# Four-wheeled mine inspection robot

## Who needs it and why
An integrator fits out survey vehicles for an operator of disused mines. Nobody may enter a gallery until its roof and floor have been seen. The vehicle goes in first, driven by radio. It carries a laser scanner and a sensor head that the driver can aim.

## Volume
- 5 vehicles a year

## Size and mass
- At most 750 long, 650 wide and 750 mm high, with the head in any position
- Turns round inside a 1 m circle
- At least 90 mm clear under the body
- At most 50 kg, ready to run

## Driving
- 0.9 m/s on the level
- Climbs a 15° slope fully loaded, and parks on it
- 3 hours on a charge, at an average draw of 120 W

## Loads
- 20 kg on the upper deck, scanner and head included
- A further 0.5 kg camera on the head
- Lifted over steps by its corners, sometimes by only two of them

## Seeing
- The head looks 150° to each side, 15° down and 25° up, and stays put without power
- It senses obstacles and warm bodies
- Live driving picture and recorded HD picture

## Must fit
- The site's scanner: 148 x 155 x 168 mm, 4.5 kg, 24 V, 20 W, RS422, with two M8 threads 73 mm apart on each side. Its 180° view ahead stays clear, and its pitch can be set by hand by 10° each way.
- Site radio: 2.4 GHz control, 900 MHz data, 5.8 GHz video

## Surroundings
- Wet and muddy, -10 to 40 °C, IP54
- Ventilated workings, declared free of explosive gas

## Safety and care
- Stops when the radio link is lost
- Emergency stop on the vehicle
- Charging and fetching recordings without opening the body

## Design

## What the gallery asks of the wheels

I size for 60 kg: the 50 kg limit plus about 10 kg still to come on the deck. On a 15° slope the weight pulls back with 60 x 9.81 x sin 15° = 152 N. Rolling over rubble adds some 28 N. With 310 mm tyres that is 180 x 0.155 / 4 = 7.0 N m per wheel.

Turning decides more. Steered front wheels at 30° lock, on a 350 mm wheelbase, need a circle of about 1.8 m, so I steer by skidding. The tyres then scrub sideways. At a friction of 0.7 each wheel needs 0.7 x 589 x (175 / 229) x 0.155 / 4 = 12.2 N m. That is why the wheelbase, 350, is shorter than the track, 458. If they were equal, the figure would be 16 N m. The tyres stand 40 mm apart, and the vehicle turns in a circle of about 850 mm.

There is no suspension. At walking pace the pneumatic tyres do that work, and on uneven ground one wheel may lift.

## Four motors across a narrow box

Each wheel gets a 52 mm planetary gearmotor of 24 V and 80 W. One motor per side would need twice the torque. In line with the axles, two opposite motors would take 370 mm, and the inner walls stand 240 mm apart. So the motors lie staggered, 5 mm clear of each other, and drive by chain.

The gearmotor gives 5 N m at 115 rpm. Through 12 and 22 teeth that is 9.2 N m at 63 rpm before losses, and I count on 8 N m. The peak is 16 N m, allowed for ten seconds. The chain then pulls 16 / 0.028 = 570 N, against a breaking load of about 4.4 kN for 05B. Slots in the inner wall let each motor slide 3 mm either way to tension its chain.

A spring-applied brake of 0.5 N m on each motor holds 0.5 x 26 x 22 / 12 = 24 N m at the wheel.

## Axles that carry the wheels from one side

Two 6004 bearings, 47 mm apart, carry each axle. The wheel's centre is 63 mm outside the outer one. With the weight on two wheels and a sideways skid, the axle bends with 300 x 63 + 210 x 155 = 51 500 N mm. At 20 mm diameter that is 66 MPa. Doubled for the notch at the shoulder, it is still well under the 200 MPa or so that S355 bears in rotating bending. The outer bearing sees about 1.4 kN.

The shaft seal has a dust lip and runs on a hardened sleeve, since grit would soon groove a soft axle.

## A body of bent sheet

Five bodies a year don't pay for a mould or a casting. Top, ramps, ends and chins are one 4 mm sheet of 5052 with eight bends. A 3 mm floor and 5 mm side and inner walls are welded in. Welding pulls the walls, so the bearing holes are milled in line afterwards, and a shim takes up what is left between them.

Both ends take the same 80 x 52 mm panels on one hole pattern. Lamps, cameras, laser, switch and sockets can therefore be changed for the site without a new body. The control receiver sits under a printed nylon hood, because metal would screen it.

Each lifting eye has two M5 screws. If two eyes carry everything, the nearer screw takes 294 x 65 / 22 = 870 N in shear, 69 MPa in its core. Even the softest stainless grade, A2-50, bears about 120 MPa in shear.

## One deck for all the equipment

Everything on top stands on one 4 mm plate, held by four knobs over a foam gasket. Fixing equipment to the body's top would leave no large hatch for batteries and drives. Held at the knobs alone, with 200 N spread across the middle, the plate sees 200 x 412 / 4 = 20 600 N mm, at most 26 MPa, and sags about 2.4 mm. The foam eases that. If the stress triples at the edge of a hole, it remains below the 160 MPa at which 5052-H32 yields. A thicker plate would be steadier, but heavier to lift off.

## Keeping the two views apart

The scanner stands at the nose. The guard plate begins 36 mm behind its mirror's axis, and the tyres end below its window, so the 180° view is clear. Its brackets turn on the lower screws and are clamped in curved slots, 15° each way.

The head stands behind and looks over the scanner, with its tilt axis at 480 mm. Its visor limits the downward tilt. At 30° down, the front edge would fall to 475 mm, into the arch of the scanner's cables. I stop it at 22°, where I estimate 12 mm to the scanner and 6 mm to the cables, still to be tested.

## Aiming and holding the head

The head weighs about 1.6 kg. The extra camera stands on the visor, about 190 mm from the tilt axis. A 1/4 inch screw with a low head, which goes in the box, holds it from below. Facing down the 15° slope, tilting needs about 0.7 N m for the head and 0.5 x 9.81 x 0.19 = 0.9 N m for the camera, together 1.6 N m. A spur drive would need a brake to hold that. A single-start worm has a lead angle of 4.1°, less than the friction angle of about 6°, so it locks itself.

Both axes have the same 20 mm gearmotor and the same worm, of stainless steel on bronze. With 60 teeth and an efficiency near 0.37, the motor's current limit gives 0.27 x 60 x 0.37 = 6 N m of tilt. With 40 teeth it gives 4 N m of pan. The rated values are 3 and 2 N m. The limit also lowers the force on a caught finger, but 6 N m is still 75 N at 80 mm from the axis, and more nearer to it. Whether that keeps within the 140 N of ISO/TS 15066 has to be measured in the gap under the head; if not, the current limit must come down.

The lead rises through a hollow spindle and a slip ring, so panning doesn't twist it. Hall switches end the travel before the hard stops. Housing and head frame are printed in PA12, which makes hollow arms and sensor openings without tools. The head's eight faces take flat panels that can be cut for other sensors.

## Power and stopping

Two 12.8 V, 15 Ah lithium iron blocks in series give 384 Wh, or 3.2 hours at 120 W. They lie at the two ends of the box, which balances it.

The stop button opens the main contactor, and the brakes are fed over that contactor's auxiliary contact. They close even if rolling motors feed current back. The main board stops the drives when the signal is lost.

The button sits on a yellow plate on the rear ramp, facing up and back. Beside the guard, the guard's edge would stand up to 30 mm higher, and with the head turned left and fully down only about 60 mm would stay free above the button. On the ramp the head passes more than 150 mm above it. The deck's edge is 26 mm away and the aerial's foot 40 mm, so the hand comes from behind. The tyres reach 25 mm further back, so a wall doesn't press it. The plate's screws stand 176 mm apart, too far to squeeze its gasket between them, so the gasket is bedded on sealant on both faces.

## Assembly and service

The welded body takes axles, motors and chains first, then panels, batteries and the wired tray, then wheels. The deck is built up on the bench and plugged in last. One stud is set off by 10 mm, so the deck fits one way only. Its leads have loops, so it can be raised before they are unplugged. Charging, service and USB sockets are outside, under caps.

## Check against the brief

- Size: met, 660 x 566 mm, 668 mm long with the scanner pitched fully down, and 645 mm high with the head fully up.
- Turning circle: met, 850 mm. Long skid turns run into the ten-second limit, but a full turn rolls each wheel only 2 x 3.14 x 0.229 = 1.4 m.
- Clearance: met, 108 mm under the drain plug.
- Mass: estimated at 41 to 46 kg with 20 Ah blocks, to be weighed.
- Speed: met, 1.0 m/s.
- Slope: met on paper with all four wheels gripping, 7.0 of 8 N m. With one lifted, the others need 9.3 N m, which they give for ten seconds. A longer climb on three wheels stays open: it needs a higher lasting current limit, if the motors' heating allows one. The brakes hold with a wide margin, 24 N m per wheel where the slope asks 152 x 0.155 / 4 = 5.9 N m.
- Running time: 3.2 hours on paper. To be tested at -10 °C, where these cells give less. I expect about three quarters, 384 x 0.75 / 120 = 2.4 hours, which misses the target. Before release the blocks must grow to 20 Ah, for 3.2 hours in that cold if the three quarters hold, which the test has to show; that adds about 1.2 kg, and their room in the box has to be worked out: the present ones stand 5 mm from the motors and 1 mm inside the hatch's edge.
- Deck load: met by calculation, with the sag above.
- Extra camera: its weight is met, on the visor, with 1.6 of 3 N m. A camera 100 mm high takes the vehicle to about 730 mm with the head fully up. Its lead is missed: the slip ring has two ways free, and whether they are enough has to be worked out once the buyer names the camera.
- Lifting: met by calculation, to be proof-loaded.
- Head travel: met, 170° to each side, 21° down and 29° up at the switches. Holding without power follows from the worm's angle, and is to be tested under shaking.
- Sensing, pictures and radio bands: provided; range underground to be tested.
- Scanner: met, fits its threads, 15° each way, with a 24 V regulator of 30 W for its 20 W, and RS422 to the data radio and the service socket. At 15° down it clears the deck's front edge by only 1 mm, at the 10° asked for by 9 mm.
- IP54 and temperature: to be tested.
- Gas: nothing here is explosion-protected, so the vehicle may enter only workings declared free of explosive gas.
- Radio loss: to be tested.
- Emergency stop: provided, on the rear ramp, clear of guard and head.
- Charging and recordings with the body shut: met.

The guard protects the left side only. The wheels have no encoders, so the vehicle can't measure its own path. The model still has the 15 Ah blocks, and no lead or screw for the extra camera.

design.py (build123d, millimetres) builds the pieces and their assembly, and ends with product, the parts list, where each made piece names the folder of its shop programs. Its other words: bodies: what moves as one, the first standing still; joins: how the copies of a body hold; joints: a tree, each at 0 in the pose drawn; stops: copies that meet at the end of a range; couples: gears, screws, belts and cables; rolls: how it runs on the floor; cables: drawn only; order: each copy with the way it comes from, and how far; show: about six seconds of the product at work; along: threaded on before the wire is fixed; carries: the load of its use; yearly: how many are made in a year; spec: the ratings, loads, sizes and flows of such a product; drives: what moves each axis; tools: tool points with their payload; tolerances: datums, sizes and fits that matter, by piece. Part 1 of 5:

FILE: design.py
"""Four-wheeled skid-steer mine inspection robot with a laser scanner and a sensor head on a pan-tilt stand.

The nose points to -x and the left side is -y. Chassis and drives are the same after half a turn about z, but for one deck stud and the stop button's opening.
"""
import math
from functools import cache

from build123d import *


LOW = (Align.CENTER, Align.CENTER, Align.MIN)
HIGH = (Align.CENTER, Align.CENTER, Align.MAX)
CLEAR = {2.5: 2.9, 3: 3.4, 4: 4.5, 5: 5.5, 6: 6.6, 8: 9}  # clearance holes, ISO 273
PITCH = {2.5: 0.45, 3: 0.5, 4: 0.7, 5: 0.8, 6: 1, 8: 1.25, 12: 1.5, 16: 1.5, 20: 1.5}
SINK = 2.24  # countersink over thread diameter, ISO 10642
SEALING = {5: (5.7, 10, 1), 6: (6.7, 11, 1), 8: (8.7, 16, 1.5)}  # bonded sealing washers
PRESS, LIGHT_PRESS = 0.02, 0.012  # seats of dowels and large bearings, and of small bearings, are so much under size
SLIP = 0.02  # where a dowel slides in, its hole is so much over size

# Running gear
WHEELBASE, TRACK, TYRE_R = 350, 458, 155
AXLE_Z = TYRE_R
LUGS, LUG_SWEEP, LUG_TOP = 11, 17, 10
LUG_PHASES = (-6, 3, 10, -2)
TYRE_SECTION = [(61, 32), (68, 41), (80, 48), (97, 51), (112, 49), (123, 43), (132, 34), (139, 19), (141, 0)]  # radius, half width
TYRE_WALL, KERB_RIB, TYRE_SEAM = 5, (102, 8, 52), 0.7  # the rib's radius and width, and the tyre's half width over it
TYRE_PIPS, TYRE_PIP = (185, 222), (80, 5, 49)  # their angles; radius, diameter and the tyre's half width over them
RIM_D, RIM_HALF, RIM_EDGE_R, RIM_T = 101.6, 32, 61, 2  # 4 inch split rim
BEAD_D = 99  # of the tyre before it is fitted
WHEEL_PCD = 70
CAP_D, CAP_DEEP, CAP_ROUND, CAP_T, CAP_WALL, CAP_FACE = 122, 19, 7, 10, 5, 283
CAP_SEAT_D, CAP_SEAT = 14, 6.5
BADGE, BADGE_Y, BADGE_DEEP, BADGE_TURN = (86, 22), 20, 1, -10

# Chassis
HULL_X, HULL_Y, FLOOR_Z, TOP_Z = 293, 165, 110, 273
KNEE_Z, SLOPE = 221, 55
CHIN, FLOOR_X = 28, 240
TOP_X = HULL_X - (TOP_Z - KNEE_Z) / math.tan(math.radians(SLOPE))
SHEET, THICK, BEND_R, WALL = 3, 4, 4, 5
INSIDE_Y = HULL_Y - WALL
HULL_LINE = [(FLOOR_X, FLOOR_Z), (HULL_X - CHIN, FLOOR_Z), (HULL_X, FLOOR_Z + CHIN), (HULL_X, KNEE_Z), (TOP_X, TOP_Z)]
HATCH, HATCH_CORNER, SEAL_WIDTH = (474, 296), (186, 118), 11  # its ends leave 18 of sheet for the brake's die
INNER_Y, INNER_X, INNER_TOP = 120, FLOOR_X - 2, 228
STRAP_X, STRAP_W = 52, 16  # between the screws of the units on the tray
EYE_T, EYE_X, EYE_Z, EYE_D, EYE_R = 5, (-309, -212), (223, 276), 21, 20
EYE_HOLE = (-288, 255)
EYE_SCREWS = [(-245, 256), (-223, 256)]
BUMPER, BUMPER_Z, BUMPER_SCREWS, BUMPER_SEAT = (300, 18, 16), 151, (-140, -70, 70, 140), 7
BREATHER = (78, 250)

# Panels
PANEL, PANEL_T, PANEL_R, PANEL_SCREWS, PANEL_OPENING = (80, 52), 3, 4, (34, 19), (58, 28)
PANEL_PITCH, FRONT_PANEL_Z, VENT_Z = 108, 188, 239
GASKET, GASKET_SET = 1, 0.8
PANEL_FACE = GASKET_SET + PANEL_T
SEALED_FACE = PANEL_FACE + GASKET_SET  # where a lamp or the laser block sits on its own gasket
VENT_SLOTS, VENT_PITCH, VENT_W = (22, 32, 35, 32, 22), 5.5, 2.5
LAMP, LAMP_R, LAMP_SCREWS, LAMP_LEAD = (62, 29, 8), 11, 40, 8
LASER_BLOCK, LASER_RIB, LASER_D = (78, 31, 19), (26, 40), 12
LASER_BLOCK_LOW, LASER_SEAT = -25, 7
LASER_MOUNT = [(x, y) for x in (-20, 20) for y in (-7, 1.5)]
LASER_SHOULDER_HOLE = (30, 3, 4)  # from the middle, diameter and depth
LASER_RIB_SCREWS, LASER_RIB_THREAD = [(-8.5, 9.5), (8.5, 9.5)], 8  # from behind the plate
FRAME_T, FRAME_OPENING, PANE_T = 10, (62, 29), 2
HOLDER_FLANGE, HOLDER_DEEP, CAMERA, CAMERA_PITCH = 2, 30, (22, 20), 26
CAMERA_LEADS, CAMERA_LEAD_Y, CAMERA_LEAD_SLOT = 8, -5, (16, 8)  # the HD camera's two leads lie so far apart
PANE_SEAT = 2 * GASKET_SET + HOLDER_FLANGE
HOOD, HOOD_WALL = (78, 29, 13), 2
SOCKET_PITCH, SWITCH_D, SOCKET_D = 28, 19, 16

# Wheel drives
AXLE_D, AXLE_NECK_D, KEY, KEY_L = 20, 25, 6, 16  # key to DIN 6885
AXLE_BEARING = (20, 42, 12, 27)  # 6004: bore, outside, width, inner ring
SHAFT_SEAL, SEAL_SLEEVE = (25, 35, 7), (20, 25, 17)  # DIN 3760, and the hardened ring that it runs on
HOUSING_D, HOUSING_L, HOUSING_FLANGE_D, HOUSING_FLANGE_T, HOUSING_PCD = 50, 22, 72, 6, 61
FLANGE_D, FLANGE_T = 90, 8
BAY_Y = INNER_Y + WALL
AXLE_IN = BAY_Y - AXLE_BEARING[2] + 0.5
SLEEVE_Y = INSIDE_Y + AXLE_BEARING[2]
AXLE_SHOULDER = SLEEVE_Y + SEAL_SLEEVE[2]
FLANGE_Y = TRACK / 2 - RIM_T - FLANGE_T
STANDOFF_L = 40
AXLE_OUT = CAP_FACE - CAP_T - STANDOFF_L
KEYWAY_L, KEYWAY_DEEP = 41, 3.5
CHAIN_PITCH, ROLLER_D, TOOTH_W, PLATE_DEEP, SMALL_TEETH, LARGE_TEETH = 8, 5, 2.8, 7.1, 12, 22  # ISO 606 05B-1
SMALL_HUB, LARGE_HUB = (21, 13), (40, 16)
SHIM = (20, 28, 1)  # DIN 988; its thickness is chosen to suit the welded walls
SPACER_D, SPACER_L = 26, (INSIDE_Y - BAY_Y - LARGE_HUB[1] - SHIM[2]) / 2
SPROCKET_Y = BAY_Y + SPACER_L + SHIM[2]
END_WASHER_T = 3
MOTOR_D, MOTOR_L, MOTOR_PILOT, MOTOR_PCD, MOTOR_SHAFT, MOTOR_SPACER_T = 52, 185, 32, 45, (12, 32), 4
MOTOR_Y, MOTOR_SLIDE, MOTOR_KEY = INNER_Y - MOTOR_SPACER_T, 3, (4, 18)
DRIVES = [(-1, 38, 202), (1, 46, 168)]  # end of the chassis, links of the chain, height of the motor
COVER_D, COVER_PCD, COVER_OPENING = 82, 71, 58
CHAIN_GUARD, CHAIN_GUARD_Y, CHAIN_GUARD_SCREW_Y = (472, 44), 135, (BAY_Y + INSIDE_Y) / 2

# Supply and electrics
BATTERY, BATTERY_X, BATTERY_PAD, BATTERY_PAD_SET = (98, 151, 95), 187, 5, 3.5
POLES, LANE_Z = (30, 55, 9), 259  # terminals on a battery; height at which the leads cross the tray
BATTERY_Z = FLOOR_Z + SHEET + BATTERY_PAD_SET
THIN, THIN_R, CLAMP_W, CLAMP_STUD_Y, CLAMP_TAB = 2, 2, 30, 91, 20
CLAMP_WASHER = (5.3, 15, 1.2)  # ISO 7093; it spans the wide holes that the bent clamp needs
TRAY, TRAY_Z, TRAY_SLOT, TRAY_SCREW_Y = (256, 224), INNER_TOP + THICK, (70, 30), 102
TRAY_TOP = TRAY_Z + THICK
UNITS = {  # on the tray: size, distance between its two screws, and middle and turn of each copy
    "Motor controller": ((70, 52, 26), 60, [(-28, 56, 90), (28, 56, 90)]),
    "Contactor": ((62, 36, 30), 52, [(92, 28, 0)]),
    "Main fuse": ((62, 24, 20), 52, [(92, 74, 0)]),
    "Fuse block": ((62, 50, 28), 52, [(92, -52, 0)]),
    "Converter": ((64, 54, 22), 54, [(-90, 50, 0)]),
    "Scanner regulator": ((64, 26, 18), 54, [(-90, 97, 0)]),
}
UNIT_EAR = (10, 4)
MAIN_BOARD, MAIN_BOARD_AT, MAIN_BOARD_SCREWS, BOARD_T, BOARD_LIFT = (130, 72), (-48, -58), (122, 64), 1.6, 6
MAIN_PLUGS = {  # keyed sockets on the main board
    "supply": (-50, 30), "front lamp": (-39, 30), "receiver": (-28, 30), "laser": (-15, 30), "scanner": (0, 30), "controller": (12, 30), "coil": (22, 30),
    "battery": (32, 30), "charger": (42, 30), "stand": (57, 0),
    "driving camera": (-50, -30), "HD camera": (-40, -30), "service": (-22, -30), "data radio": (0, -30), "video": (15, -30), "stop": (26, -30),
    "left lamp": (38, -30), "right lamp": (48, -30),
}
STAND_WAYS = [  # from pin 1 on, alike on the main board and on the junction board
    "TILT_B", "GND", "TILT_A", "TILT_COUNT", "HEAD_12V", "HEAD", "TILT_UP", "TILT_DOWN", "PAN_CW", "PAN_CCW", "STAND_5V", "GND", "PAN_B", "PAN_COUNT", "PAN_A", "GND",
]

# Deck and guard
DECK, DECK_T, DECK_R, DECK_Z, DECK_FOAM = (508, 330), 4, 25, 277, 6
DECK_SPACER = (6.4, 12, DECK_Z - TOP_Z)  # on each stud, so that the foam is squeezed by a third
DECK_TOP = DECK_Z + DECK_T
KNOBS, KNOB_D, KNOB_H, KNOB_PCD = (412, 280), 38, 18, 28
KNOB_SHIFT = 10  # of the right rear one, so that the deck fits one way round only
GUARD_T = 5
GUARD_LINE = [(-201, 274), (208, 274), (208, 383), (166, 423), (46, 423), (16, 395), (-159, 395), (-201, 356)]
GUARD_SLOT, GUARD_SLOT_AT = (88, 36), (170, 333)
GUARD_PITCH, GUARD_FIRST, GUARD_ROWS = 89, -119, (345, 302)
GUARD_HOLES = [(GUARD_FIRST + GUARD_PITCH * (k + row / 2), GUARD_ROWS[row]) for row in (0, 1) for k in range(3)]
GUARD_BOLTS = [GUARD_HOLES[0], GUARD_HOLES[-1]]
GUARD_EYELET_AT, GUARD_EYELET, GUARD_SINK = GUARD_HOLES[2], (7, 13, 0.8), 11
BOX, BOX_X, BOX_SKIRT = (266, 75, 88), -9, 28  # radio box behind the guard
BOX_Y = -HULL_Y + BOX[1] / 2
BOX_FEET, BOX_COVER_SCREWS, BOX_SEAL_WIDTH, BOX_FOAM_SET = (180, 28), (36, 68), 9, 4
BOX_COVER_T, BOX_PLAY = 4, 1  # the play lies between each skirt and its end of the box
SHOULDER, SHOULDER_HEAD, SHOULDER_THREAD, SHOULDER_HOLE = (5.5, 6), (8.5, 2.4), 6, 6  # the cover's screws, DIN 923 M4 x 6
BOX_HALF, BOX_TOP = BOX[0] / 2 - BOX_COVER_T - BOX_PLAY - THICK, BOX[2] - BOX_COVER_T - BOX_FOAM_SET
STOP_D, STOP_H, STOP_HOLE = 35, 22, 22.5
BOX_GLAND = (-12, -5)
RADIOS = {"Data radio": ((70, 45, 18), -70, 56), "Video transmitter": ((50, 34, 16), 84, 36)}  # size, place, screws
RADIO_Z = 44
AERIAL_AT, AERIAL_D, AERIAL_H = (225, 60), 21, 214  # the lowered visor passes over its tip
DECK_GLANDS, STAND_HOLE = [(-52, -13), (-52, 13)], 30
RADIO_LEADS = {  # place in their gland and diameter
    "data radio": (-2.2, 3, 3.5), "video": (2.2, 3, 3.5), "video aerial": (3.6, -1.2, 3), "data aerial": (-3.6, -1.2, 3),
}

# Laser scanner, measured from its mirror's axis and its underside
SCANNER_AT = (-237, 0, 305)
SCANNER_W, SCANNER_H, SCANNER_BACK, SCANNER_CORNER, SCANNER_NOSE = 155, 168, 74, -63, -74
SCANNER_THROAT, SCANNER_FOOT, SCANNER_HOOD = 21, 6, 102
SCANNER_SCREW_X, SCANNER_SCREW_Z = 62, (47, 120)
SCANNER_GLAND_X, SCANNER_GLAND_Y, SCANNER_WELL = 55, 23, 3
SCANNER_GLAND_H, SCANNER_SEAM, SCANNER_CAP = 18, 27, (-40, 14)
SCANNER_RECESS, SCANNER_RAMP = (42, 54, 111, 7), 11  # its front, foot, top and depth, and the slope at its front
SCANNER_PAD, SCANNER_BLEND = (13, 12, 1), 5  # the faced ends of the mounting pads: length, height and depth
WINDOW_R, WINDOW_RINGS, WINDOW_CONE = 71, (26, 82), [(49, 26), (49, 33), (55, 34), (55, 37), (53, 38), (62, 82)]
WINDOW_RIBS, WINDOW_RIB_PITCH, WINDOW_SCREW_Z, WINDOW_SCREW_TURN, WINDOW_SIDE_SCREWS = 5, 3.2, (14, 92), 38, [(12, 24), (16, 54), (12, 84)]
PIVOT = (SCANNER_AT[0] + SCANNER_SCREW_X, SCANNER_AT[2] + SCANNER_SCREW_Z[0])
SCANNER_RISE = SCANNER_SCREW_Z[1] - SCANNER_SCREW_Z[0]
BRACKET_T, BRACKET_X, BRACKET_Z, BRACKET_SLOT, BRACKET_HOLE_X = 5, (-11, 36), (-9, 82), (46, 13, 4), 27
BUSH_D, BUSH_L, PITCH_RANGE = 12, 5, 15
STAND_Y = SCANNER_W / 2 + BUSH_L
STAND_X, STAND_FOOT, STAND_SCREWS = (14, 41), (-21, 71), [(x, y) for x in (-11, 31) for y in (-60, 60)]
CLIP, CLIP_AT, CLIP_WALL = (16, 15, 9), (-160, 311.5), 1  # holds the data cable's spare loop

# Pan-tilt stand
PAN_X, PAN_POSE, TILT_POSE, PAN_RANGE = 50, 6, 2, 170
TILT_RANGE = (-22, 30)  # the lower stop keeps the visor off the scanner and its cables, at any pitch of the scanner
TILT_Z, PLATE_Z, PLATE_D, PLATE_T = 480, 371, 100, 6
POST_D, POST_PCD, SLEEVE_D, SLEEVE_WALL, SPIGOT = 10, 80, 65, 2, 3
PLATE_TOP = PLATE_Z + PLATE_T
HUB_Z, HUB_D, SKIRT_H, HUB_T = 381, 106, 4, 4
HUB_UNDER = HUB_Z + SKIRT_H
BODY_Z = HUB_UNDER + HUB_T
BODY, BODY_EAVES, BODY_RIDGE, BODY_WALL, BODY_ROUND, DRUM_D = (162, 86, 72), 53, 66, 2.5, 2, 109
ARM_W, ARM_Y, ARM_Z, ARM_CHAMFER = 36, (37.5, 61), (42, 53, 108), 6
BOOT_AT, BOOT_TURN, BOOT_SECTIONS = (50, 0), -47, [(-7, 14, 10), (14, 14, 10), (36, 8, 3)]  # place along it, width and height
# Its inside
PAN_BEARING, PAN_GAP = (20, 32, 7, 23.8), 4  # 6804
TILT_BEARING = TAIL_BEARING = (8, 16, 5, 10.6)  # 688
WORM_BEARING = (10, 19, 5, 12.9)  # 6800
PAN_STACK = 2 * PAN_BEARING[2] + PAN_GAP
HUB_BOSS_D, HUB_LIP, RETAINER_D, RETAINER_PCD = 38, 2, 50, 43
SPINDLE_BORE, SPINDLE_SEAT_D, SPINDLE_FLANGE, SPINDLE_PCD, SPINDLE_TOP = 10.5, 23.5, (48, 6), 35, 429
SPINDLE_FOOT = PLATE_Z - SPIGOT - SPINDLE_FLANGE[1]
PAN_KEY, PAN_KEYWAYS = (4, 12), (2.5, 1.8)  # DIN 6885: side and length; depth in spindle and wheel
SPINDLE_NUT, SPINDLE_PITCH = (32, 9.6), 1  # self-locking shaft nut M20 x 1
SLIP_RING, SLIP_FLANGE, SLIP_ROTOR = (22, 33), (44.5, 2.5), (8, 9)  # capsule slip ring, with three holes on the spindle's circle
LINER_D, DRIVER_BORE, DRIVER_W, DRIVER_Z, DRIVER_NOSE = 10, 10.2, 26, 430, 9
JUNCTION, JUNCTION_X, JUNCTION_SCREWS, JUNCTION_LIFT = (30, 54), 61, (22, 46), 5
JUNCTION_PLUGS = {  # keyed sockets on the junction board
    "slip ring": (0, 10), "head": (11, 0), "pan motor": (-11, 12.5), "tilt motor": (11, 12.5), "pan cw": (-11, 1), "pan ccw": (-11, -8.5), "tilt up": (0, -6), "tilt down": (0, -15.5),
}
COIL_D, COIL_TURNS, COIL_Z = 22, 4, (418, 445)  # the spare length of the head's lead
SLEEVE_SEAL, SLEEVE_SEAL_SET = (12, 69, 3), 2
STOP_PIN_R, PAN_TRACKS, TILT_SWITCH_R = 36, (29, 43), 13.5
PAN_HALL, TILT_HALL, HALL_GAP, HALL_TRIP = (4, 12), (4, 8), 4, 3  # a switch trips so far before its magnet is in line
HALL_BOND, TILT_AHEAD = 0.1, 1  # play in a tilt switch's bore; it trips so many degrees before the stop
FLOOR_TOP = BODY_Z + SHEET
BODY_SCREWS = [(-73, 0), (73, -35), (73, 35)]  # the front boss passes between the two gearmotors
BODY_SKIRT, FLOOR_PLAY, BODY_LEDGE, BODY_BOSS, BODY_COLLAR_D = 1, 0.3, 3, (13, 13, 10), 7
CASE_SEAL_WIDTH, CASE_FOAM, CASE_FOAM_SET = 3, 3, 2
MODULE, PRESSURE, BACKLASH, WORM_D, PAN_TEETH, TILT_TEETH, GEAR_W = 1, 20, 0.1, 14, 40, 60, 8
LEAD = math.pi * MODULE
LEAD_ANGLE = math.degrees(math.atan(MODULE / WORM_D))
PAN_CENTRES, TILT_CENTRES = [(WORM_D + MODULE * teeth) / 2 for teeth in (PAN_TEETH, TILT_TEETH)]
WORM_L, WORM_SHANK_D, WORM_HUB_D, WORM_SLOT = 20, 11.4, 10, (3.2, 6)
WORM_CHAMFER = (WORM_D + 2 * MODULE - WORM_SHANK_D) / 2  # down to the root, so that the thread runs out with no feather edge
CAGE_W, CAGE_GAP, CAGE_AXIS, CAGE_BASE, CAGE_CHEEKS, CAGE_RELIEF = 24, 40, 18, 8, (7, 5.5), 6
CAGE_SCREWS, CAGE_KEEPERS, KEEPER_BORE = [(-8, 4), (8, 4)], [(-8.5, -8.5), (8.5, 8.5)], 16.5
CAGE_END, CAGE_TAIL = -CAGE_GAP / 2 - CAGE_CHEEKS[0], CAGE_GAP / 2 + CAGE_CHEEKS[1]
WORM_TAIL = CAGE_GAP / 2 + TAIL_BEARING[2]
MOTOR_PLATE_T, MOTOR_PLATE_SCREWS = 2.5, [(-9, 9), (9, 9)]
SMALL_MOTOR, SMALL_SHAFT, SMALL_TANG, SMALL_PILOT, SMALL_SCREWS = (20, 48), (4, 8), (3, 6), 7, 15
WHEEL_HUB = (32, 4)
WHEEL_Z = FLOOR_TOP + CAGE_AXIS
WHEEL_UNDER, WHEEL_TOP = WHEEL_Z - GEAR_W / 2, WHEEL_Z + GEAR_W / 2 + WHEEL_HUB[1]
UPRIGHT_W, UPRIGHT_T, UPRIGHT_Y, UPRIGHT_SCREWS = 26, 8, 40, 14
UPRIGHT_WAY, UPRIGHT_GROOVE = (8, 32), (5, 3)  # for the switches' leads: diameter and depth under the tilt axis; width and depth
SADDLE, SADDLE_TOP, SADDLE_R, SADDLE_SEAT = (50, 73, 8), 26, 17, 50
HEAD_DOWELS = [(0, -18), (0, 21)]  # the head fits one way round only
SECTOR_Y, SECTOR_SPACER = UPRIGHT_Y - CAGE_AXIS, (25, 4)
CHEEKS = (-26, SECTOR_Y + GEAR_W / 2 + SECTOR_SPACER[1])  # their inner faces
PIN_D, PIN_L, SECTOR_HALF, SECTOR_HUB_R, SECTOR_BORE, SECTOR_PCD = 10, 25, 42, 13, 10.3, 19
GEAR_HOOD, GEAR_HOOD_R, GEAR_HOOD_SLOPE, GEAR_HOOD_WALL = (69, 14), 17, 42, 2
GEAR_HOOD_EARS, GEAR_HOOD_SCREWS, ROOF_SLOT, ROOF_BEAM = (88, 4), [(-39, 0), (39, 0)], (54, 10), (12, 68, 6)
TILT_STOP, TILT_STOP_REACH = (8, 11), 25  # a pad in the gear hood: its depth and length, and where it ends along the sector's flank
ROOF_Z, FELT = BODY_Z + BODY[2], 2  # the felt rings of the tilt axis are so wide and so thick

# Sensor head, measured from the tilt axis
HEAD_FLATS, HEAD_Z, HEAD_WALL, HEAD_FLOOR, HEAD_CORNER = 250, (20, 88), 7, 5, 8
HEAD_LEDGE, HEAD_MOUTH = 8, 208
HEAD_FOAM, REBATE, FACET_SEAL, LID_SEAL = 1.5, 1, 3, 4  # foam rings in rebates, and their widths
FACET, FACET_T, FACET_Z, FACET_SCREWS, FACET_OPENING = (93, 58), 3, 56, (40, 22.5), (72, 32)
SOFT_WASHER = (4.3, 9, 0.8)
SONAR_X, SONAR_D, PIR_X, PIR_D = -20, 22, 19, 27
LID_FLATS, LID_T, LID_PCD = 240, 2, 240
DOME_R, DOME_H, DOME_T, DOME_FLANGE_R = 101, 38, 1.2, 109
VISOR_T, VISOR_LINE = 4, [(-166, 26), (-161, 101), (-46, 128), (-30, 96)]
EXTRA_CAMERA_X = -146  # its screw's hole in the visor
HEAD_BOARD, HEAD_BOARD_X, HEAD_BOARD_SCREWS = (90, 48), -92, (62, 24)
HEAD_SOCKET_AT, HEAD_SOCKET_D, HEAD_PLUG_L = (25, 78), 8, 26  # M8 connector to IEC 61076-2-104
RANGE_SENSOR, RANGE_SENSOR_AT, RANGE_PLUG = (22, 10, 7), (-12, -7), (-20, 11)
HEAD_PLUGS = {"supply": (0, -17), "left sonar": (39, 12), "left infrared": (39, -8), "right sonar": (-39, 12), "right infrared": (-39, -8)}  # on its back


def polar(radius, degrees):
    return radius * math.cos(math.radians(degrees)), radius * math.sin(math.radians(degrees))


def circle_of(count, diameter, start=0):
    return [polar(diameter / 2, start + 360 * k / count) for k in range(count)]


def corners_of(width, height):
    return [(x * width / 2, y * height / 2) for y in (-1, 1) for x in (-1, 1)]


def six_of(across, up):
    return [(x * across, y * up) for y in (-1, 1) for x in (-1, 0, 1)]


def frame(origin, z, x):
    return Plane(origin, x_dir=x, z_dir=z).location


def outline(points, plane=Plane.XY, rounds=None):
    """A closed outline; rounds gives a radius for the corners, or for some of them by number."""
    with BuildSketch(plane) as sketch:
        with BuildLine():
            Polyline(*points, close=True)
        make_face()
        for k, radius in (rounds if isinstance(rounds, dict) else dict.fromkeys(range(len(points)), rounds) if rounds else {}).items():
            fillet(sketch.vertices().sort_by_distance((*points[k], 0))[0], radius)
    return sketch.sketch


def half_section(points, rounds=None):
    """Radius and height of a turned piece."""
    return outline(points, Plane.XZ, rounds)


def folded(points, t, r, plane=Plane.XZ):
    """The section of a bent sheet: one face runs through the points, the metal lies to its left, r is the inside radius."""
    line = [Vector(*p) for p in points]
    ways = [(b - a).normalized() for a, b in zip(line, line[1:])]
    lefts = [Vector(-w.Y, w.X) for w in ways]
    mitres = [lefts[0], *((a + b) / (1 + a.dot(b)) for a, b in zip(lefts, lefts[1:])), lefts[-1]]
    other = [p + m * t for p, m in zip(line, mitres)]
    rounds = {}
    for k, (a, b) in enumerate(zip(ways, ways[1:]), 1):
        rounds[k], rounds[2 * len(line) - 1 - k] = (r + t, r) if a.cross(b).Z > 0 else (r, r + t)
    return outline([(p.X, p.Y) for p in line + other[::-1]], plane, rounds)


def pitch_radius(teeth):
    return CHAIN_PITCH / 2 / math.sin(math.pi / teeth)


def chain_centres(links):
    free = links - (SMALL_TEETH + LARGE_TEETH) / 2
    return CHAIN_PITCH / 4 * (free + math.sqrt(free**2 - 2 * ((LARGE_TEETH - SMALL_TEETH) / math.pi) ** 2))


# Places. A side wall's x is the robot's on the left and reversed on the right, its y is the height, its z points outward.
SIDES = [Rot(0, 0, turn) * Plane.XZ.location for turn in (0, 180)]
ENDS = [Rot(0, 0, turn) for turn in (0, 180)]
AXLES_AT = [(end * WHEELBASE / 2, AXLE_Z) for end, _, _ in DRIVES]
MOTORS_AT = [(end * (WHEELBASE / 2 - math.sqrt(chain_centres(links) ** 2 - (z - AXLE_Z) ** 2)), z) for end, links, z in DRIVES]
CHAIN_TURNS = [math.degrees(math.atan2(m[1] - a[1], m[0] - a[0])) for a, m in zip(AXLES_AT, MOTORS_AT)]
MOTOR_TURNS = [turn % (360 / SMALL_TEETH) - 60 * (end > 0) for turn, (end, _, _) in zip(CHAIN_TURNS, DRIVES)]  # set screws clear of the straps
MOTOR_HOLES = [circle_of(4, MOTOR_PCD, turn) for turn in CHAIN_TURNS]  # in line with the chain and across it, where a key gets past
COVER_HOLES = circle_of(6, COVER_PCD, 30)
KNOB_PLACES = [(x + KNOB_SHIFT * (x > 0 and y > 0), y) for x, y in corners_of(*KNOBS)]
FRONT = frame((-HULL_X, 0, FRONT_PANEL_Z), (-1, 0, 0), (0, -1, 0))
RAMP = frame((-(HULL_X + TOP_X) / 2, 0, (KNEE_Z + TOP_Z) / 2), (-math.sin(math.radians(SLOPE)), 0, math.cos(math.radians(SLOPE))), (0, -1, 0))
FRONT_SEATS = [end * FRONT * Pos(k * PANEL_PITCH, 0) for end in ENDS for k in (-1, 0, 1)]
SHORT_SEATS = [end * RAMP * Pos(-PANEL_PITCH, 0) for end in ENDS]
LONG_SEATS = [end * RAMP * Pos(PANEL_PITCH / 2, 0) for end in ENDS]
PANEL_HOLES = six_of(*PANEL_SCREWS)
LONG_HOLES = corners_of(2 * PANEL_SCREWS[0] + PANEL_PITCH, 2 * PANEL_SCREWS[1])
FACET_HOLES = six_of(*FACET_SCREWS)
FACETS = [Rot(0, 0, 45 * k) * frame((-HEAD_FLATS / 2, 0, FACET_Z), (-1, 0, 0), (0, -1, 0)) for k in range(8)]
LID_HOLES = circle_of(8, LID_PCD, 112.5)  # the first four also hold the visor
UPRIGHT_FEET = corners_of(UPRIGHT_SCREWS, 2 * UPRIGHT_Y + UPRIGHT_T)
PAN_CAGE_FEET = [(-x, -PAN_CENTRES - y) for x, y in CAGE_SCREWS]
PAN_MAGNETS = [(-r, 0) for r in PAN_TRACKS]
PAN_SWITCHES = [polar(r, side * (180 - PAN_RANGE - math.degrees(HALL_TRIP / r))) for side, r in zip((-1, 1), PAN_TRACKS)]
TILT_SWITCHES = [polar(TILT_SWITCH_R, end + math.copysign(math.degrees(HALL_TRIP / TILT_SWITCH_R) - TILT_AHEAD, end) - 90) for end in TILT_RANGE]
SECTOR_SCREWS, SECTOR_DOWELS = circle_of(2, SECTOR_PCD, 45), circle_of(2, SECTOR_PCD, 135)
JUNCTION_FEET = [(JUNCTION_X + x, y) for x, y in corners_of(*JUNCTION_SCREWS)]
SMALL_MOTOR_HOLES = [(0, -SMALL_SCREWS / 2), (0, SMALL_SCREWS / 2)]
UPRIGHT_CAGE_HOLES = [(x, -TILT_CENTRES - y) for x, y in CAGE_SCREWS]


# ---------------------------------------------------------------- standard parts


@cache
def make_screw(kind, d, length):
    """Cap (ISO 4762), button (ISO 7380), countersunk (ISO 10642), hexagon (ISO 4017) or set screw (ISO 4026)."""
    r, key = d / 2, {2.5: 2, 3: 2.5, 4: 3, 5: 4, 6: 5, 8: 6}[d]
    shank = [(r, -length + 0.1 * d), (0.4 * d, -length), (0, -length)]
    head, top = {"cap": ({2.5: 4.5, 3: 5.5, 4: 7, 5: 8.5, 6: 10, 8: 13}[d] / 2, d), "button": (min(0.95 * d, 0.75 * d + 0.75 + (d == 5) / 4), 0.55 * d)}.get(kind, (r, 0))
    crown = {
        "cap": [(0, top), (0.9 * head, top), (head, 0.9 * top), (head, 0), (r, 0)],
        "button": [(0, top), (0.45 * head, top), (0.78 * head, 0.65 * top), (head, 0.15 * top), (head, 0), (r, 0)],
        "sunk": [(0, 0), (SINK * r, 0), (r, r - SINK * r)],
    }.get(kind, [(0, 0), (r, 0)])
    with BuildPart() as screw:
        revolve(half_section(crown + shank), Axis.Z)
        if kind == "hexagon":
            with BuildSketch():
                RegularPolygon(6.5, 6, major_radius=False)
            extrude(amount=5.3)
        else:
            with BuildSketch(Plane.XY.offset(top)):
                RegularPolygon({"cap": key / 2, "set": d / 4}.get(kind, 0.4 * key), 6, major_radius=False)
            extrude(amount=-0.38 * d, mode=Mode.SUBTRACT)
    return screw.part


def make_shoulder_screw():
    """DIN 923; z = 0 is the underside of its head."""
    (d, length), (head, high) = SHOULDER, SHOULDER_HEAD
    with BuildPart() as screw:
        Cylinder(head / 2, high, align=LOW)
        Cylinder(d / 2, length, align=HIGH)
        Cylinder(4 / 2, length + SHOULDER_THREAD, align=HIGH)
        with Locations((0, 0, high)):
            Box(head, 1, high / 2, align=HIGH, mode=Mode.SUBTRACT)
    return screw.part


@cache
def make_ring(bore, outside, height):
    with BuildPart() as ring:
        Cylinder(outside / 2, height, align=LOW)
        Hole(bore / 2)
    return ring.part


@cache
def make_pin(d, length):
    with BuildPart() as pin:
        Cylinder(d / 2, length, align=LOW)
        chamfer(pin.edges().filter_by(GeomType.CIRCLE), 0.08 * d)
    return pin.part


def make_inner_ring(bearing):
    with BuildPart() as ring:
        add(make_ring(bearing[0], bearing[3], bearing[2]))
        chamfer(ring.edges().filter_by(GeomType.CIRCLE).group_by(SortBy.RADIUS)[0], 0.25)
    return ring.part


def make_outer_ring(bearing):
    with BuildPart() as ring:
        add(make_ring(bearing[3] + 0.6, bearing[1], bearing[2]))
        chamfer(ring.edges().filter_by(GeomType.CIRCLE).group_by(SortBy.RADIUS)[-1], 0.25)
    return ring.part


@cache
def make_lock_nut(d):
    flats, body, top = {5: (8, 4.7, 6.2), 6: (10, 5.2, 7)}[d]
    with BuildPart() as nut:
        with BuildSketch():
            RegularPolygon(flats / 2, 6, major_radius=False)
        extrude(amount=body)
        Cylinder(0.45 * flats, top, align=LOW)
        Hole(d / 2)
    return nut.part


def make_dome_nut():
    with BuildPart() as nut:
        with BuildSketch():
            RegularPolygon(6.5, 6, major_radius=False)
        extrude(amount=6.4)
        revolve(half_section([(0, 0), (6.15, 0), (6.15, 16), (0, 16)], {2: 6}), Axis.Z)
        Cylinder(4, 9.6, align=LOW, mode=Mode.SUBTRACT)
    return nut.part


@cache
def make_insert(d, length):
    with BuildPart() as insert:
        Cylinder((d + 1) / 2, length, align=HIGH)
        Hole(d / 2)
    return insert.part


@cache
def make_gland(d):
    flats, top = {12: (15, 22), 16: (19, 25), 20: (24, 28)}[d]
    with BuildPart() as gland:
        revolve(half_section([(0, -8), (d / 2, -8), (d / 2, 0), (d / 2 - 0.4, 0), (d / 2 - 0.4, 5.5), (0.55 * flats, 5.5), (0.55 * flats, top - 5), (d / 2 - 0.4, top), (0, top)]), Axis.Z)
        with BuildSketch():
            RegularPolygon(flats / 2, 6, major_radius=False)
        extrude(amount=3.5)
        Hole((d - 6) / 2)
    return gland.part


def make_gland_insert(d, leads):
    """It is slit to each hole, so that leads go in with their plugs on"""
    with BuildPart() as insert:
        Cylinder((d - 6) / 2, 8, align=LOW)
        for x, y, lead in leads.values():
            with Locations(Pos(x, y) * Rot(0, 0, math.degrees(math.atan2(y, x)))):
                Hole(lead / 2)
                Box(d, 0.1, 8, align=(Align.MIN, Align.CENTER, Align.MIN), mode=Mode.SUBTRACT)
    return insert.part


# ---------------------------------------------------------------- chassis


def hull_line():
    return HULL_LINE + [(-x, z) for x, z in HULL_LINE[::-1]]


def hatch():
    (x, y), (cx, cy) = (HATCH[0] / 2, HATCH[1] / 2), HATCH_CORNER
    quarter = [(x, cy), (cx, cy), (cx, y)]
    half = quarter + [(-a, b) for a, b in quarter[::-1]]
    return outline(half + [(-a, -b) for a, b in half], rounds=8)


def make_hull():
    """Top, ramps, end walls and chins in one bent sheet; both ends take the same panels."""
    with BuildPart() as hull:
        extrude(folded(hull_line(), THICK, BEND_R), INSIDE_Y, both=True)
        extrude(Pos(0, 0, TOP_Z) * hatch(), THICK, both=True, mode=Mode.SUBTRACT)
        with BuildSketch(*map(Plane, FRONT_SEATS + SHORT_SEATS)):
            RectangleRounded(*PANEL_OPENING, PANEL_R)
            with Locations(*PANEL_HOLES):
                Circle(4 / 2)
        extrude(amount=-THICK, mode=Mode.SUBTRACT)
        with BuildSketch(Plane(STOP_SEAT)):
            RectangleRounded(*PANEL_OPENING, PANEL_R)
        extrude(amount=-THICK, mode=Mode.SUBTRACT)
        with Locations(*[seat * Pos(*hole) for seat in LONG_SEATS for hole in LONG_HOLES]):
            Hole(4 / 2, THICK)
        with Locations(*[end * FRONT * Pos(y, BUMPER_Z - FRONT_PANEL_Z) for end in ENDS for y in BUMPER_SCREWS]):
            Hole(5 / 2, THICK)
        with Locations(*[(x, y, TOP_Z) for x, y in KNOB_PLACES]):
            Hole(6 / 2, THICK)
    return hull.part


def make_floor():
    with BuildPart() as floor:
        Box(2 * FLOOR_X, 2 * INSIDE_Y, SHEET, align=LOW)
        with Locations(*corners_of(2 * BATTERY_X, 2 * CLAMP_STUD_Y)):
            Hole(5 / 2)
        Hole(12 / 2)  # drain
    return floor.part


def bearing_holes():
    with BuildSketch() as holes:
        with Locations(*AXLES_AT):
            Circle(HOUSING_D / 2)
            with Locations(*circle_of(4, HOUSING_PCD, 45)):
                Circle(5 / 2)
    return holes.sketch


def make_side_wall():
    line = hull_line()[1:-1]
    with BuildPart() as wall:
        with BuildSketch():
            add(outline(line, rounds=BEND_R + THICK))
            add(bearing_holes(), mode=Mode.SUBTRACT)
            with Locations(*MOTORS_AT):
                Circle(COVER_OPENING / 2, mode=Mode.SUBTRACT)
                with Locations(*COVER_HOLES):
                    Circle(4 / 2, mode=Mode.SUBTRACT)
            with Locations((0, VENT_Z)):
                RectangleRounded(*PANEL_OPENING, PANEL_R, mode=Mode.SUBTRACT)
                with Locations(*PANEL_HOLES):
                    Circle(4 / 2, mode=Mode.SUBTRACT)
            with Locations(*[(end * x, z) for end in (-1, 1) for x, z in EYE_SCREWS]):
                Circle(5 / 2, mode=Mode.SUBTRACT)
            with Locations(BREATHER):
                Circle(12 / 2, mode=Mode.SUBTRACT)
        extrude(amount=WALL)
    return wall.part


def make_inner_wall():
    """Carries the inner bearings, and the motors in slots that tension the chains"""
    with BuildPart() as wall:
        with BuildSketch():
            add(outline([(-INNER_X, FLOOR_Z + SHEET), (INNER_X, FLOOR_Z + SHEET), (INNER_X, INNER_TOP), (-INNER_X, INNER_TOP)], rounds={2: 40, 3: 40}))
            add(bearing_holes(), mode=Mode.SUBTRACT)
            for place, holes in zip(MOTORS_AT, MOTOR_HOLES):
                with Locations(place):
                    SlotCenterToCenter(2 * MOTOR_SLIDE, MOTOR_SHAFT[0] + MOTOR_KEY[0] + 0.5, mode=Mode.SUBTRACT)
                    with Locations(*holes):
                        SlotCenterToCenter(2 * MOTOR_SLIDE, CLEAR[5], mode=Mode.SUBTRACT)
        extrude(amount=WALL)
    return wall.part


def make_cross_strap():
    with BuildPart() as strap:
        Box(STRAP_W, 2 * INSIDE_Y, THICK, align=LOW)
        with Locations(*[(0, side * y) for side in (-1, 1) for y in (TRAY_SCREW_Y, CHAIN_GUARD_SCREW_Y)]):
            Hole(4 / 2)
    return strap.part


def make_lifting_eye():
    """Built about the middle of its eye."""
    (x0, x1), (z0, z1) = [x - EYE_HOLE[0] for x in EYE_X], [z - EYE_HOLE[1] for z in EYE_Z]
    with BuildPart() as eye:
        with BuildSketch():
            add(outline([(x0, z0), (EYE_R, z0), (x1, -12), (x1, z1), (x0, z1)], rounds={0: EYE_R - 4, 1: EYE_R, 2: 5, 3: 5, 4: EYE_R}))
            Circle(EYE_D / 2, mode=Mode.SUBTRACT)
            with Locations(*[(x - EYE_HOLE[0], z - EYE_HOLE[1]) for x, z in EYE_SCREWS]):
                Circle(CLEAR[5] / 2, mode=Mode.SUBTRACT)
        extrude(amount=EYE_T)
    return eye.part


def make_bumper():
    with BuildPart() as bumper:
        Box(*BUMPER, align=LOW)
        with Locations(*[(x, 0, BUMPER[2]) for x in BUMPER_SCREWS]):
            CounterBoreHole(CLEAR[5] / 2, 10 / 2, BUMPER[2] - BUMPER_SEAT)
    return bumper.part


# ---------------------------------------------------------------- panels and what they carry


def panel_blank(long=False):
    with BuildSketch() as blank:
        RectangleRounded(PANEL[0] + long * PANEL_PITCH, PANEL[1], PANEL_R)
        with Locations(*(LONG_HOLES if long else PANEL_HOLES)):
            Circle(CLEAR[4] / 2, mode=Mode.SUBTRACT)
    return blank.sketch


def make_panel_gasket():
    with BuildPart() as gasket:
        with BuildSketch():
            add(panel_blank())
            RectangleRounded(PANEL_OPENING[0], PANEL_OPENING[1] - 1, PANEL_R, mode=Mode.SUBTRACT)
        extrude(amount=GASKET)
    return gasket.part


def make_nose_gasket():
    """Seals the screws' holes, and at the rear the stop button's opening; there it is bedded on sealant on both faces, since the screws stand far apart"""
    with BuildPart() as gasket:
        with BuildSketch():
            add(panel_blank(long=True))
            RectangleRounded(PANEL_OPENING[0] + PANEL_PITCH, PANEL_OPENING[1] - 1, PANEL_R, mode=Mode.SUBTRACT)
        extrude(amount=GASKET)
    return gasket.part


def make_nose_panel():
    """A wear plate on the closed ramp."""
    with BuildPart() as panel:
        extrude(panel_blank(long=True), PANEL_T)
    return panel.part


def make_stop_panel():
    """Carries the emergency stop button on the rear ramp"""
    with BuildPart() as panel:
        extrude(panel_blank(long=True), PANEL_T)
        Hole(STOP_HOLE / 2)
    return panel.part


def make_vent_panel():
    with BuildPart() as panel:
        with BuildSketch():
            add(panel_blank())
            for k, length in enumerate(VENT_SLOTS):
                with Locations((0, (k - 2) * VENT_PITCH)):
                    SlotOverall(length, VENT_W, mode=Mode.SUBTRACT)
        extrude(amount=PANEL_T)
    return panel.part


def make_vent_filter():
    with BuildPart() as membrane:  # porous: it lets air through, but neither dust nor water
        extrude(panel_blank(), GASKET_SET)
    return membrane.part


def make_lamp_plate():
    with BuildPart() as plate:
        extrude(panel_blank(), PANEL_T)
        Hole(LAMP_LEAD / 2)
        with GridLocations(LAMP_SCREWS, 0, 2, 1):
            Hole(CLEAR[4] / 2)
    return plate.part


def make_lamp_gasket():
    with BuildPart() as gasket:
        with BuildSketch():
            RectangleRounded(LAMP[0], LAMP[1], LAMP_R)
        extrude(amount=GASKET)
        Hole(LAMP_LEAD / 2)
        with GridLocations(LAMP_SCREWS, 0, 2, 1):
            Hole(CLEAR[4] / 2)
    return gasket.part


def make_lamp():
    with BuildPart() as lamp:
        with BuildSketch():
            RectangleRounded(LAMP[0], LAMP[1], LAMP_R)
        extrude(amount=LAMP[2])
        with Locations((0, 0, LAMP[2])):
            with GridLocations(7.5, 7.5, 7, 3):
                Cone(2.8, 1.4, 2.5, align=LOW)
        with GridLocations(LAMP_SCREWS, 0, 2, 1):
            Cylinder(4 / 2, 6.5, align=LOW, mode=Mode.SUBTRACT)
    return lamp.part


def make_laser_plate():
    with BuildPart() as plate:
        extrude(panel_blank(), PANEL_T)
        Hole((LASER_D + 1) / 2)
        with Locations(*LASER_RIB_SCREWS):
            Hole(CLEAR[4] / 2)
    return plate.part


def laser_outline():
    (w, h, _), (rib_w, rib_h), low = LASER_BLOCK, LASER_RIB, LASER_BLOCK_LOW
    half = [(w / 2, low), (w / 2, low + h), (rib_w / 2, low + h), (rib_w / 2, low + rib_h)]
    return outline(half + [(-x, y) for x, y in half[::-1]], rounds={k: 3.5 if k in (2, 5) else 1.5 for k in range(8)})


def make_laser_gasket():
    """Its bore grips the laser's barrel"""
    with BuildPart() as gasket:
        extrude(laser_outline(), GASKET)
        Hole((LASER_D - 0.6) / 2)
        with Locations(*PANEL_HOLES[:3], *LASER_RIB_SCREWS):
            Hole(CLEAR[4] / 2)
    return gasket.part


def make_laser_block():
    """Holds the line laser. The panel's three lower screws pass through it, and two from behind draw its rib down, so the gasket is squeezed all round the barrel."""
    deep, top = LASER_BLOCK[2], LASER_BLOCK_LOW + LASER_RIB[1]
    with BuildPart() as block:
        extrude(laser_outline(), deep)
        with Locations((0, 0, deep)):
            Hole(LASER_D / 2)
            with Locations(*PANEL_HOLES[:3]):
                CounterBoreHole(CLEAR[4] / 2, 8 / 2, deep - LASER_SEAT)
            with Locations(*LASER_MOUNT):
                Hole(4 / 2)
        with Locations(frame((0, top, deep / 2), (0, 1, 0), (1, 0, 0))):
            Hole(4 / 2, top)
        with Locations(*[frame((side * LASER_SHOULDER_HOLE[0], LASER_BLOCK_LOW + LASER_BLOCK[1], deep / 2), (0, 1, 0), (1, 0, 0)) for side in (-1, 1)]):
            Hole(LASER_SHOULDER_HOLE[1] / 2, LASER_SHOULDER_HOLE[2])
        for x, y in LASER_RIB_SCREWS:
            revolve(Pos(x, y) * tapped_section(4, 0, LASER_RIB_THREAD), Axis((x, y, 0), (0, 0, 1)), mode=Mode.SUBTRACT)
    return block.part


def make_line_laser():
    with BuildPart() as laser:
        Cylinder(LASER_D / 2 - 0.05, 35, align=HIGH)
        Cylinder(3, 1.5, align=HIGH, mode=Mode.SUBTRACT)
    return laser.part


def make_camera_frame():
    with BuildPart() as bezel:
        with BuildSketch():
            add(panel_blank())
            RectangleRounded(*FRAME_OPENING, 5, mode=Mode.SUBTRACT)
        extrude(amount=FRAME_T)
    return bezel.part


def make_camera_window():
    with BuildPart() as pane:
        extrude(panel_blank(), PANE_T)
    return pane.part


def make_camera_holder():
    """A tub behind the pane for the driving camera and the HD camera"""
    w, h = PANEL_OPENING[0] - 1, PANEL_OPENING[1] - 1
    with BuildPart() as holder:
        extrude(panel_blank(), HOLDER_FLANGE)
        with BuildSketch():
            RectangleRounded(w, h, PANEL_R)
        extrude(amount=-HOLDER_DEEP - 3)
        with Locations((0, 0, -HOLDER_DEEP)):
            with GridLocations(CAMERA_PITCH, 0, 2, 1):
                Box(CAMERA[0] + 0.6, CAMERA[0] + 0.6, HOLDER_DEEP + HOLDER_FLANGE, align=LOW, mode=Mode.SUBTRACT)
                with Locations((0, 6)):
                    Hole(CLEAR[3] / 2, 3)
        with BuildSketch(Plane.XY.offset(-HOLDER_DEEP)):
            with Locations((0, CAMERA_LEAD_Y)):
                with GridLocations(CAMERA_PITCH, 0, 2, 1):
                    SlotOverall(*CAMERA_LEAD_SLOT)
        extrude(amount=-3, mode=Mode.SUBTRACT)
    return holder.part


def make_camera():
    with BuildPart() as camera:
        Box(CAMERA[0], CAMERA[0], CAMERA[1], align=LOW)
        Cylinder(7, HOLDER_DEEP, align=LOW)
        with Locations((0, 6)):
            Cylinder(3 / 2, 7, align=LOW, mode=Mode.SUBTRACT)
    return camera.part


def make_receiver_hood():
    """Plastic, so that the control receiver under it isn't shut in by metal."""
    w, h, high = HOOD
    with BuildPart() as hood:
        extrude(panel_blank(), PANEL_T)
        with BuildSketch():
            RectangleRounded(w, h, 2)
        extrude(amount=high)
        with BuildSketch():
            RectangleRounded(PANEL_OPENING[0], h - 2 * HOOD_WALL, 1)
        extrude(amount=high - HOOD_WALL, mode=Mode.SUBTRACT)
        with Locations((20, 6, high)):
            Hole(3 / 2, 1)  # the receiver's lamp shines through here
    return hood.part


def make_receiver():
    with BuildPart() as receiver:
        Box(44, 22, 13, align=HIGH)
    return receiver.part


def make_switch_panel():
    with BuildPart() as panel:
        extrude(panel_blank(), PANEL_T)
        with Locations((-SOCKET_PITCH / 2, 0)):
            Hole((SWITCH_D + 0.3) / 2)
        with Locations((SOCKET_PITCH / 2, 0)):
            Hole((SOCKET_D + 0.3) / 2)
    return panel.part


def make_service_panel():
    with BuildPart() as panel:
        extrude(panel_blank(), PANEL_T)
        with GridLocations(SOCKET_PITCH, 0, 2, 1):
            Hole((SOCKET_D + 0.3) / 2)
    return panel.part


@cache
def make_panel_unit(d, deep, key=False):
    """A switch or capped socket with a threaded neck; its nut goes on from behind."""
    with BuildPart() as unit:
        revolve(half_section([(0, -deep), (d / 2 - 1, -deep), (d / 2 - 1, -12), (d / 2, -12), (d / 2, 0), (d / 2 + 2.5, 0), (d / 2 + 2.5, 4), (d / 2, 7), (0, 7)]), Axis.Z)
        if key:
            Box(5, d, 11, align=LOW)
    return unit.part


@cache
def make_panel_nut(d):
    with BuildPart() as nut:
        with BuildSketch():
            RegularPolygon(d / 2 + 1.5, 6, major_radius=False)
        extrude(amount=-3)
        Hole(d / 2)
    return nut.part


def make_breather():
    with BuildPart() as breather:
        revolve(half_section([(0, -8), (6, -8), (6, 0), (9.5, 0), (9.5, 2), (7, 6), (6, 6), (6, 11), (0, 11)], {7: 1.5}), Axis.Z)
    return breather.part


def make_drain_plug():
    with BuildPart() as plug:
        revolve(half_section([(0, -2), (9, -2), (9, 0), (6, 0), (6, SHEET), (7, SHEET), (5, SHEET + 3), (0, SHEET + 3)]), Axis.Z)
    return plug.part


def make_chain_cover():
    with BuildPart() as cover:
        Cylinder(COVER_D / 2, PANEL_T, align=LOW)
        with Locations(*COVER_HOLES):
            Hole(CLEAR[4] / 2)
    return cover.part


def make_cover_gasket():
    with BuildPart() as gasket:
        Cylinder(COVER_D / 2, GASKET, align=LOW)
        Hole(COVER_OPENING / 2)
        with Locations(*COVER_HOLES):
            Hole(CLEAR[4] / 2)
    return gasket.part


# ---------------------------------------------------------------- wheel drives


def make_gearmotor():
    """Planetary gearbox, motor and parking brake; the face is at z = 0."""
    r = MOTOR_D / 2
    with BuildPart() as motor:
        revolve(half_section([(0, -MOTOR_L), (r - 3, -MOTOR_L), (r - 3, -160), (r, -160), (r, -68), (r - 1, -68), (r - 1, -64), (r, -64), (r, 0), (MOTOR_PILOT / 2, 0), (MOTOR_PILOT / 2, 3), (0, 3)]), Axis.Z)
        with Locations((0, 0, 3)):
            Hole(MOTOR_SHAFT[0] / 2 + 0.05, 18)
        with Locations(*circle_of(4, MOTOR_PCD, 45)):
            Hole(5 / 2, 10)
    return motor.part


def make_keyed_shaft():
    """The gearmotor's output with its key, which lies on -y."""
    (d, length), (key, key_length) = MOTOR_SHAFT, MOTOR_KEY
    with BuildPart() as shaft:
        with Locations((0, 0, -15)):
            Cylinder(d / 2, length + 15, align=LOW)
        with Locations((0, 0.5 - d / 2, length - 2)):
            Box(key, key, key_length, align=HIGH)
    return shaft.part

def make_chain_guard():
    """Lies on the cross straps over a chain bay, and keeps leads out and oil in."""
    with BuildPart() as guard:
        with BuildSketch():
            RectangleRounded(*CHAIN_GUARD, 6)
            with Locations(*[(side * STRAP_X, CHAIN_GUARD_SCREW_Y - CHAIN_GUARD_Y) for side in (-1, 1)]):
                Circle(CLEAR[4] / 2, mode=Mode.SUBTRACT)
        extrude(amount=THIN)
    return guard.part


def make_motor_spacer():
    with BuildPart() as spacer:
        with BuildSketch():
            RectangleRounded(MOTOR_D, MOTOR_D, 8)
        extrude(amount=MOTOR_SPACER_T)
        Hole((MOTOR_PILOT + 0.5) / 2)
        with BuildSketch():
            for turn in (-45, 45):
                SlotCenterToCenter(MOTOR_PCD, CLEAR[5], rotation=turn)
        extrude(amount=MOTOR_SPACER_T, mode=Mode.SUBTRACT)
    return spacer.part


def make_sprocket(teeth, hub, bore):
    """Bought with a finished bore; a gap between two teeth lies on -x."""
    r, seat = pitch_radius(teeth), ROLLER_D / 2 + 0.1
    with BuildPart() as sprocket:
        with BuildSketch():
            Circle(r + 1.6)
            with PolarLocations(r, teeth, 180):
                Circle(seat, mode=Mode.SUBTRACT)
                Polygon((-1, -2.4), (2, -3.9), (2, 3.9), (-1, 2.4), align=None, mode=Mode.SUBTRACT)
        extrude(amount=TOOTH_W)
        Cylinder(hub[0] / 2, hub[1], align=LOW)
        Hole(bore / 2)
        chamfer([edge for edge in sprocket.edges().filter_by(GeomType.CIRCLE) if abs(edge.radius - bore / 2) < 0.01], 0.5)
    return sprocket.part


def make_motor_sprocket():
    with BuildPart() as sprocket:
        add(make_sprocket(SMALL_TEETH, SMALL_HUB, MOTOR_SHAFT[0]))
        with Locations((0, -MOTOR_SHAFT[0] / 2)):
            Box(MOTOR_KEY[0], 3.6, SMALL_HUB[1], align=LOW, mode=Mode.SUBTRACT)
        with Locations(frame((0, SMALL_HUB[0] / 2, 9), (0, 1, 0), (1, 0, 0))):
            Hole(5 / 2, SMALL_HUB[0] / 2)
    return sprocket.part


def make_axle_sprocket():
    with BuildPart() as sprocket:
        add(make_sprocket(LARGE_TEETH, LARGE_HUB, AXLE_D))
        with Locations((0, AXLE_D / 2)):
            Box(KEY, 5.6, LARGE_HUB[1], align=LOW, mode=Mode.SUBTRACT)
    return sprocket.part


def make_chain(links):
    """The axle is at the origin, the motor on +x, and the first roller on -x."""
    centres, large, small = chain_centres(links), pitch_radius(LARGE_TEETH), pitch_radius(SMALL_TEETH)
    leave = math.degrees(math.acos((large - small) / centres))
    on_large, on_small = (180 - leave) / 360 * LARGE_TEETH, leave / 360 * SMALL_TEETH
    start, end = Vector(*polar(large, leave)), Vector(*polar(small, leave)) + Vector(centres, 0)
    upper = []
    for k in range(links // 2 + 1):
        if k <= on_large:
            upper.append(Vector(*polar(large, 180 - 360 * k / LARGE_TEETH)))
        elif links / 2 - k <= on_small:
            upper.append(Vector(*polar(small, 360 * (links / 2 - k) / SMALL_TEETH)) + Vector(centres, 0))
        else:
            upper.append(start + (end - start) * ((k - on_large) / (links / 2 - on_large - on_small)))
    pins = upper + [Vector(p.X, -p.Y) for p in upper[-2:0:-1]]
    with BuildPart() as chain:
        with BuildSketch() as plates:
            for a, b in zip(pins, pins[1:] + pins[:1]):
                with Locations(Pos((a + b) / 2) * Rot(0, 0, math.degrees(math.atan2(b.Y - a.Y, b.X - a.X)))):
                    Rectangle((b - a).length, ROLLER_D - 0.4)
            with Locations(*pins):
                Circle(PLATE_DEEP / 2)
        extrude(amount=-1.8)
        extrude(Pos(0, 0, TOOTH_W + 0.4) * plates.sketch, 1.8)
        with Locations(*pins):
            Cylinder(ROLLER_D / 2, TOOTH_W + 0.4, align=LOW)
    return chain.part


def make_axle():
    """From its inner end outward; the flange is welded against the outer shoulder."""
    r, neck, c = AXLE_D / 2, AXLE_NECK_D / 2, 0.5
    shoulder, flange, end = AXLE_SHOULDER - AXLE_IN, FLANGE_Y - AXLE_IN, AXLE_OUT - AXLE_IN
    with BuildPart() as axle:
        revolve(half_section([(0, 0), (r - c, 0), (r, c), (r, shoulder), (neck - c, shoulder), (neck, shoulder + c), (neck, flange), (r - 0.05, flange), (r - 0.05, end - c), (r - 0.05 - c, end), (0, end)]), Axis.Z)
        revolve(tapped_section(8, 0, 22), Axis.Z, mode=Mode.SUBTRACT)
        revolve(tapped_section(6, end, -15), Axis.Z, mode=Mode.SUBTRACT)
        with BuildSketch(Plane.ZX.offset(r - KEYWAY_DEEP)):
            SlotOverall(2 * KEYWAY_L, KEY)
        extrude(amount=KEY, mode=Mode.SUBTRACT)
    return axle.part


def make_seal_sleeve():
    """The bearing's inner ring clamps it against the axle's shoulder, on sealant; its cone leads the seal's lips on."""
    bore, r, length = SEAL_SLEEVE[0] / 2, SEAL_SLEEVE[1] / 2, SEAL_SLEEVE[2]
    with BuildPart() as sleeve:
        revolve(half_section([(bore, 0), (r - 0.4, 0), (r, 1), (r, length), (bore + 0.5, length), (bore, length - 0.5)]), Axis.Z)
    return sleeve.part


def tapped_section(d, mouth, deep):
    """A blind thread on the axis, with the tap drill's hole and point beyond it."""
    way, core = math.copysign(1, deep), (d - PITCH[d]) / 2
    floor = mouth + deep + way * 3 * PITCH[d]
    return half_section([(0, mouth), (d / 2, mouth), (d / 2, mouth + deep), (core, mouth + deep), (core, floor), (0, floor + way * core * math.tan(math.radians(20)))])


def make_key(side, length):
    """Its ends are chamfered, since it goes in endwise."""
    with BuildPart() as key:
        Box(side, side, length, align=LOW)
        chamfer([edge for edge in key.edges() if edge.length < length], side / 10)
    return key.part


def make_wheel_flange():
    with BuildPart() as flange:
        Cylinder(FLANGE_D / 2, FLANGE_T, align=LOW)
        Hole((AXLE_D + 0.2) / 2)
        with Locations(*circle_of(4, WHEEL_PCD, 45)):
            Hole(8 / 2)
        with Locations(*circle_of(4, WHEEL_PCD)):
            Hole(12 / 2)  # room for the heads of the rim's own screws
    return flange.part


def make_bearing_housing():
    """Its pilot sits in the wall, the outer ones on flange sealant; seal and bearing go in from that end."""
    r, flange, seat, seal, c = HOUSING_D / 2, HOUSING_FLANGE_D / 2, (AXLE_BEARING[1] - PRESS) / 2, SHAFT_SEAL[1] / 2, 0.5
    top, lip, width = WALL + HOUSING_FLANGE_T, AXLE_NECK_D / 2 + 1.5, AXLE_BEARING[2]
    with BuildPart() as housing:
        revolve(half_section([(seat + c, 0), (r - 0.02 - c, 0), (r - 0.02, c), (r - 0.02, WALL), (flange, WALL), (flange, top - c), (flange - c, top), (r, top), (r, HOUSING_L - 1), (r - 1, HOUSING_L),
                              (lip, HOUSING_L), (lip, width + SHAFT_SEAL[2] + 1), (seal, width + SHAFT_SEAL[2] + 1), (seal, width + c), (seal + c, width), (seat, width), (seat, c)]), Axis.Z)
        with Locations(*circle_of(4, HOUSING_PCD, 45)):
            Hole(CLEAR[5] / 2)
    return housing.part


def make_axle_spacer():
    return make_ring(AXLE_D + 0.2, SPACER_D, SPACER_L)


def make_end_washer():
    return make_ring(8.5, SPACER_D, END_WASHER_T)
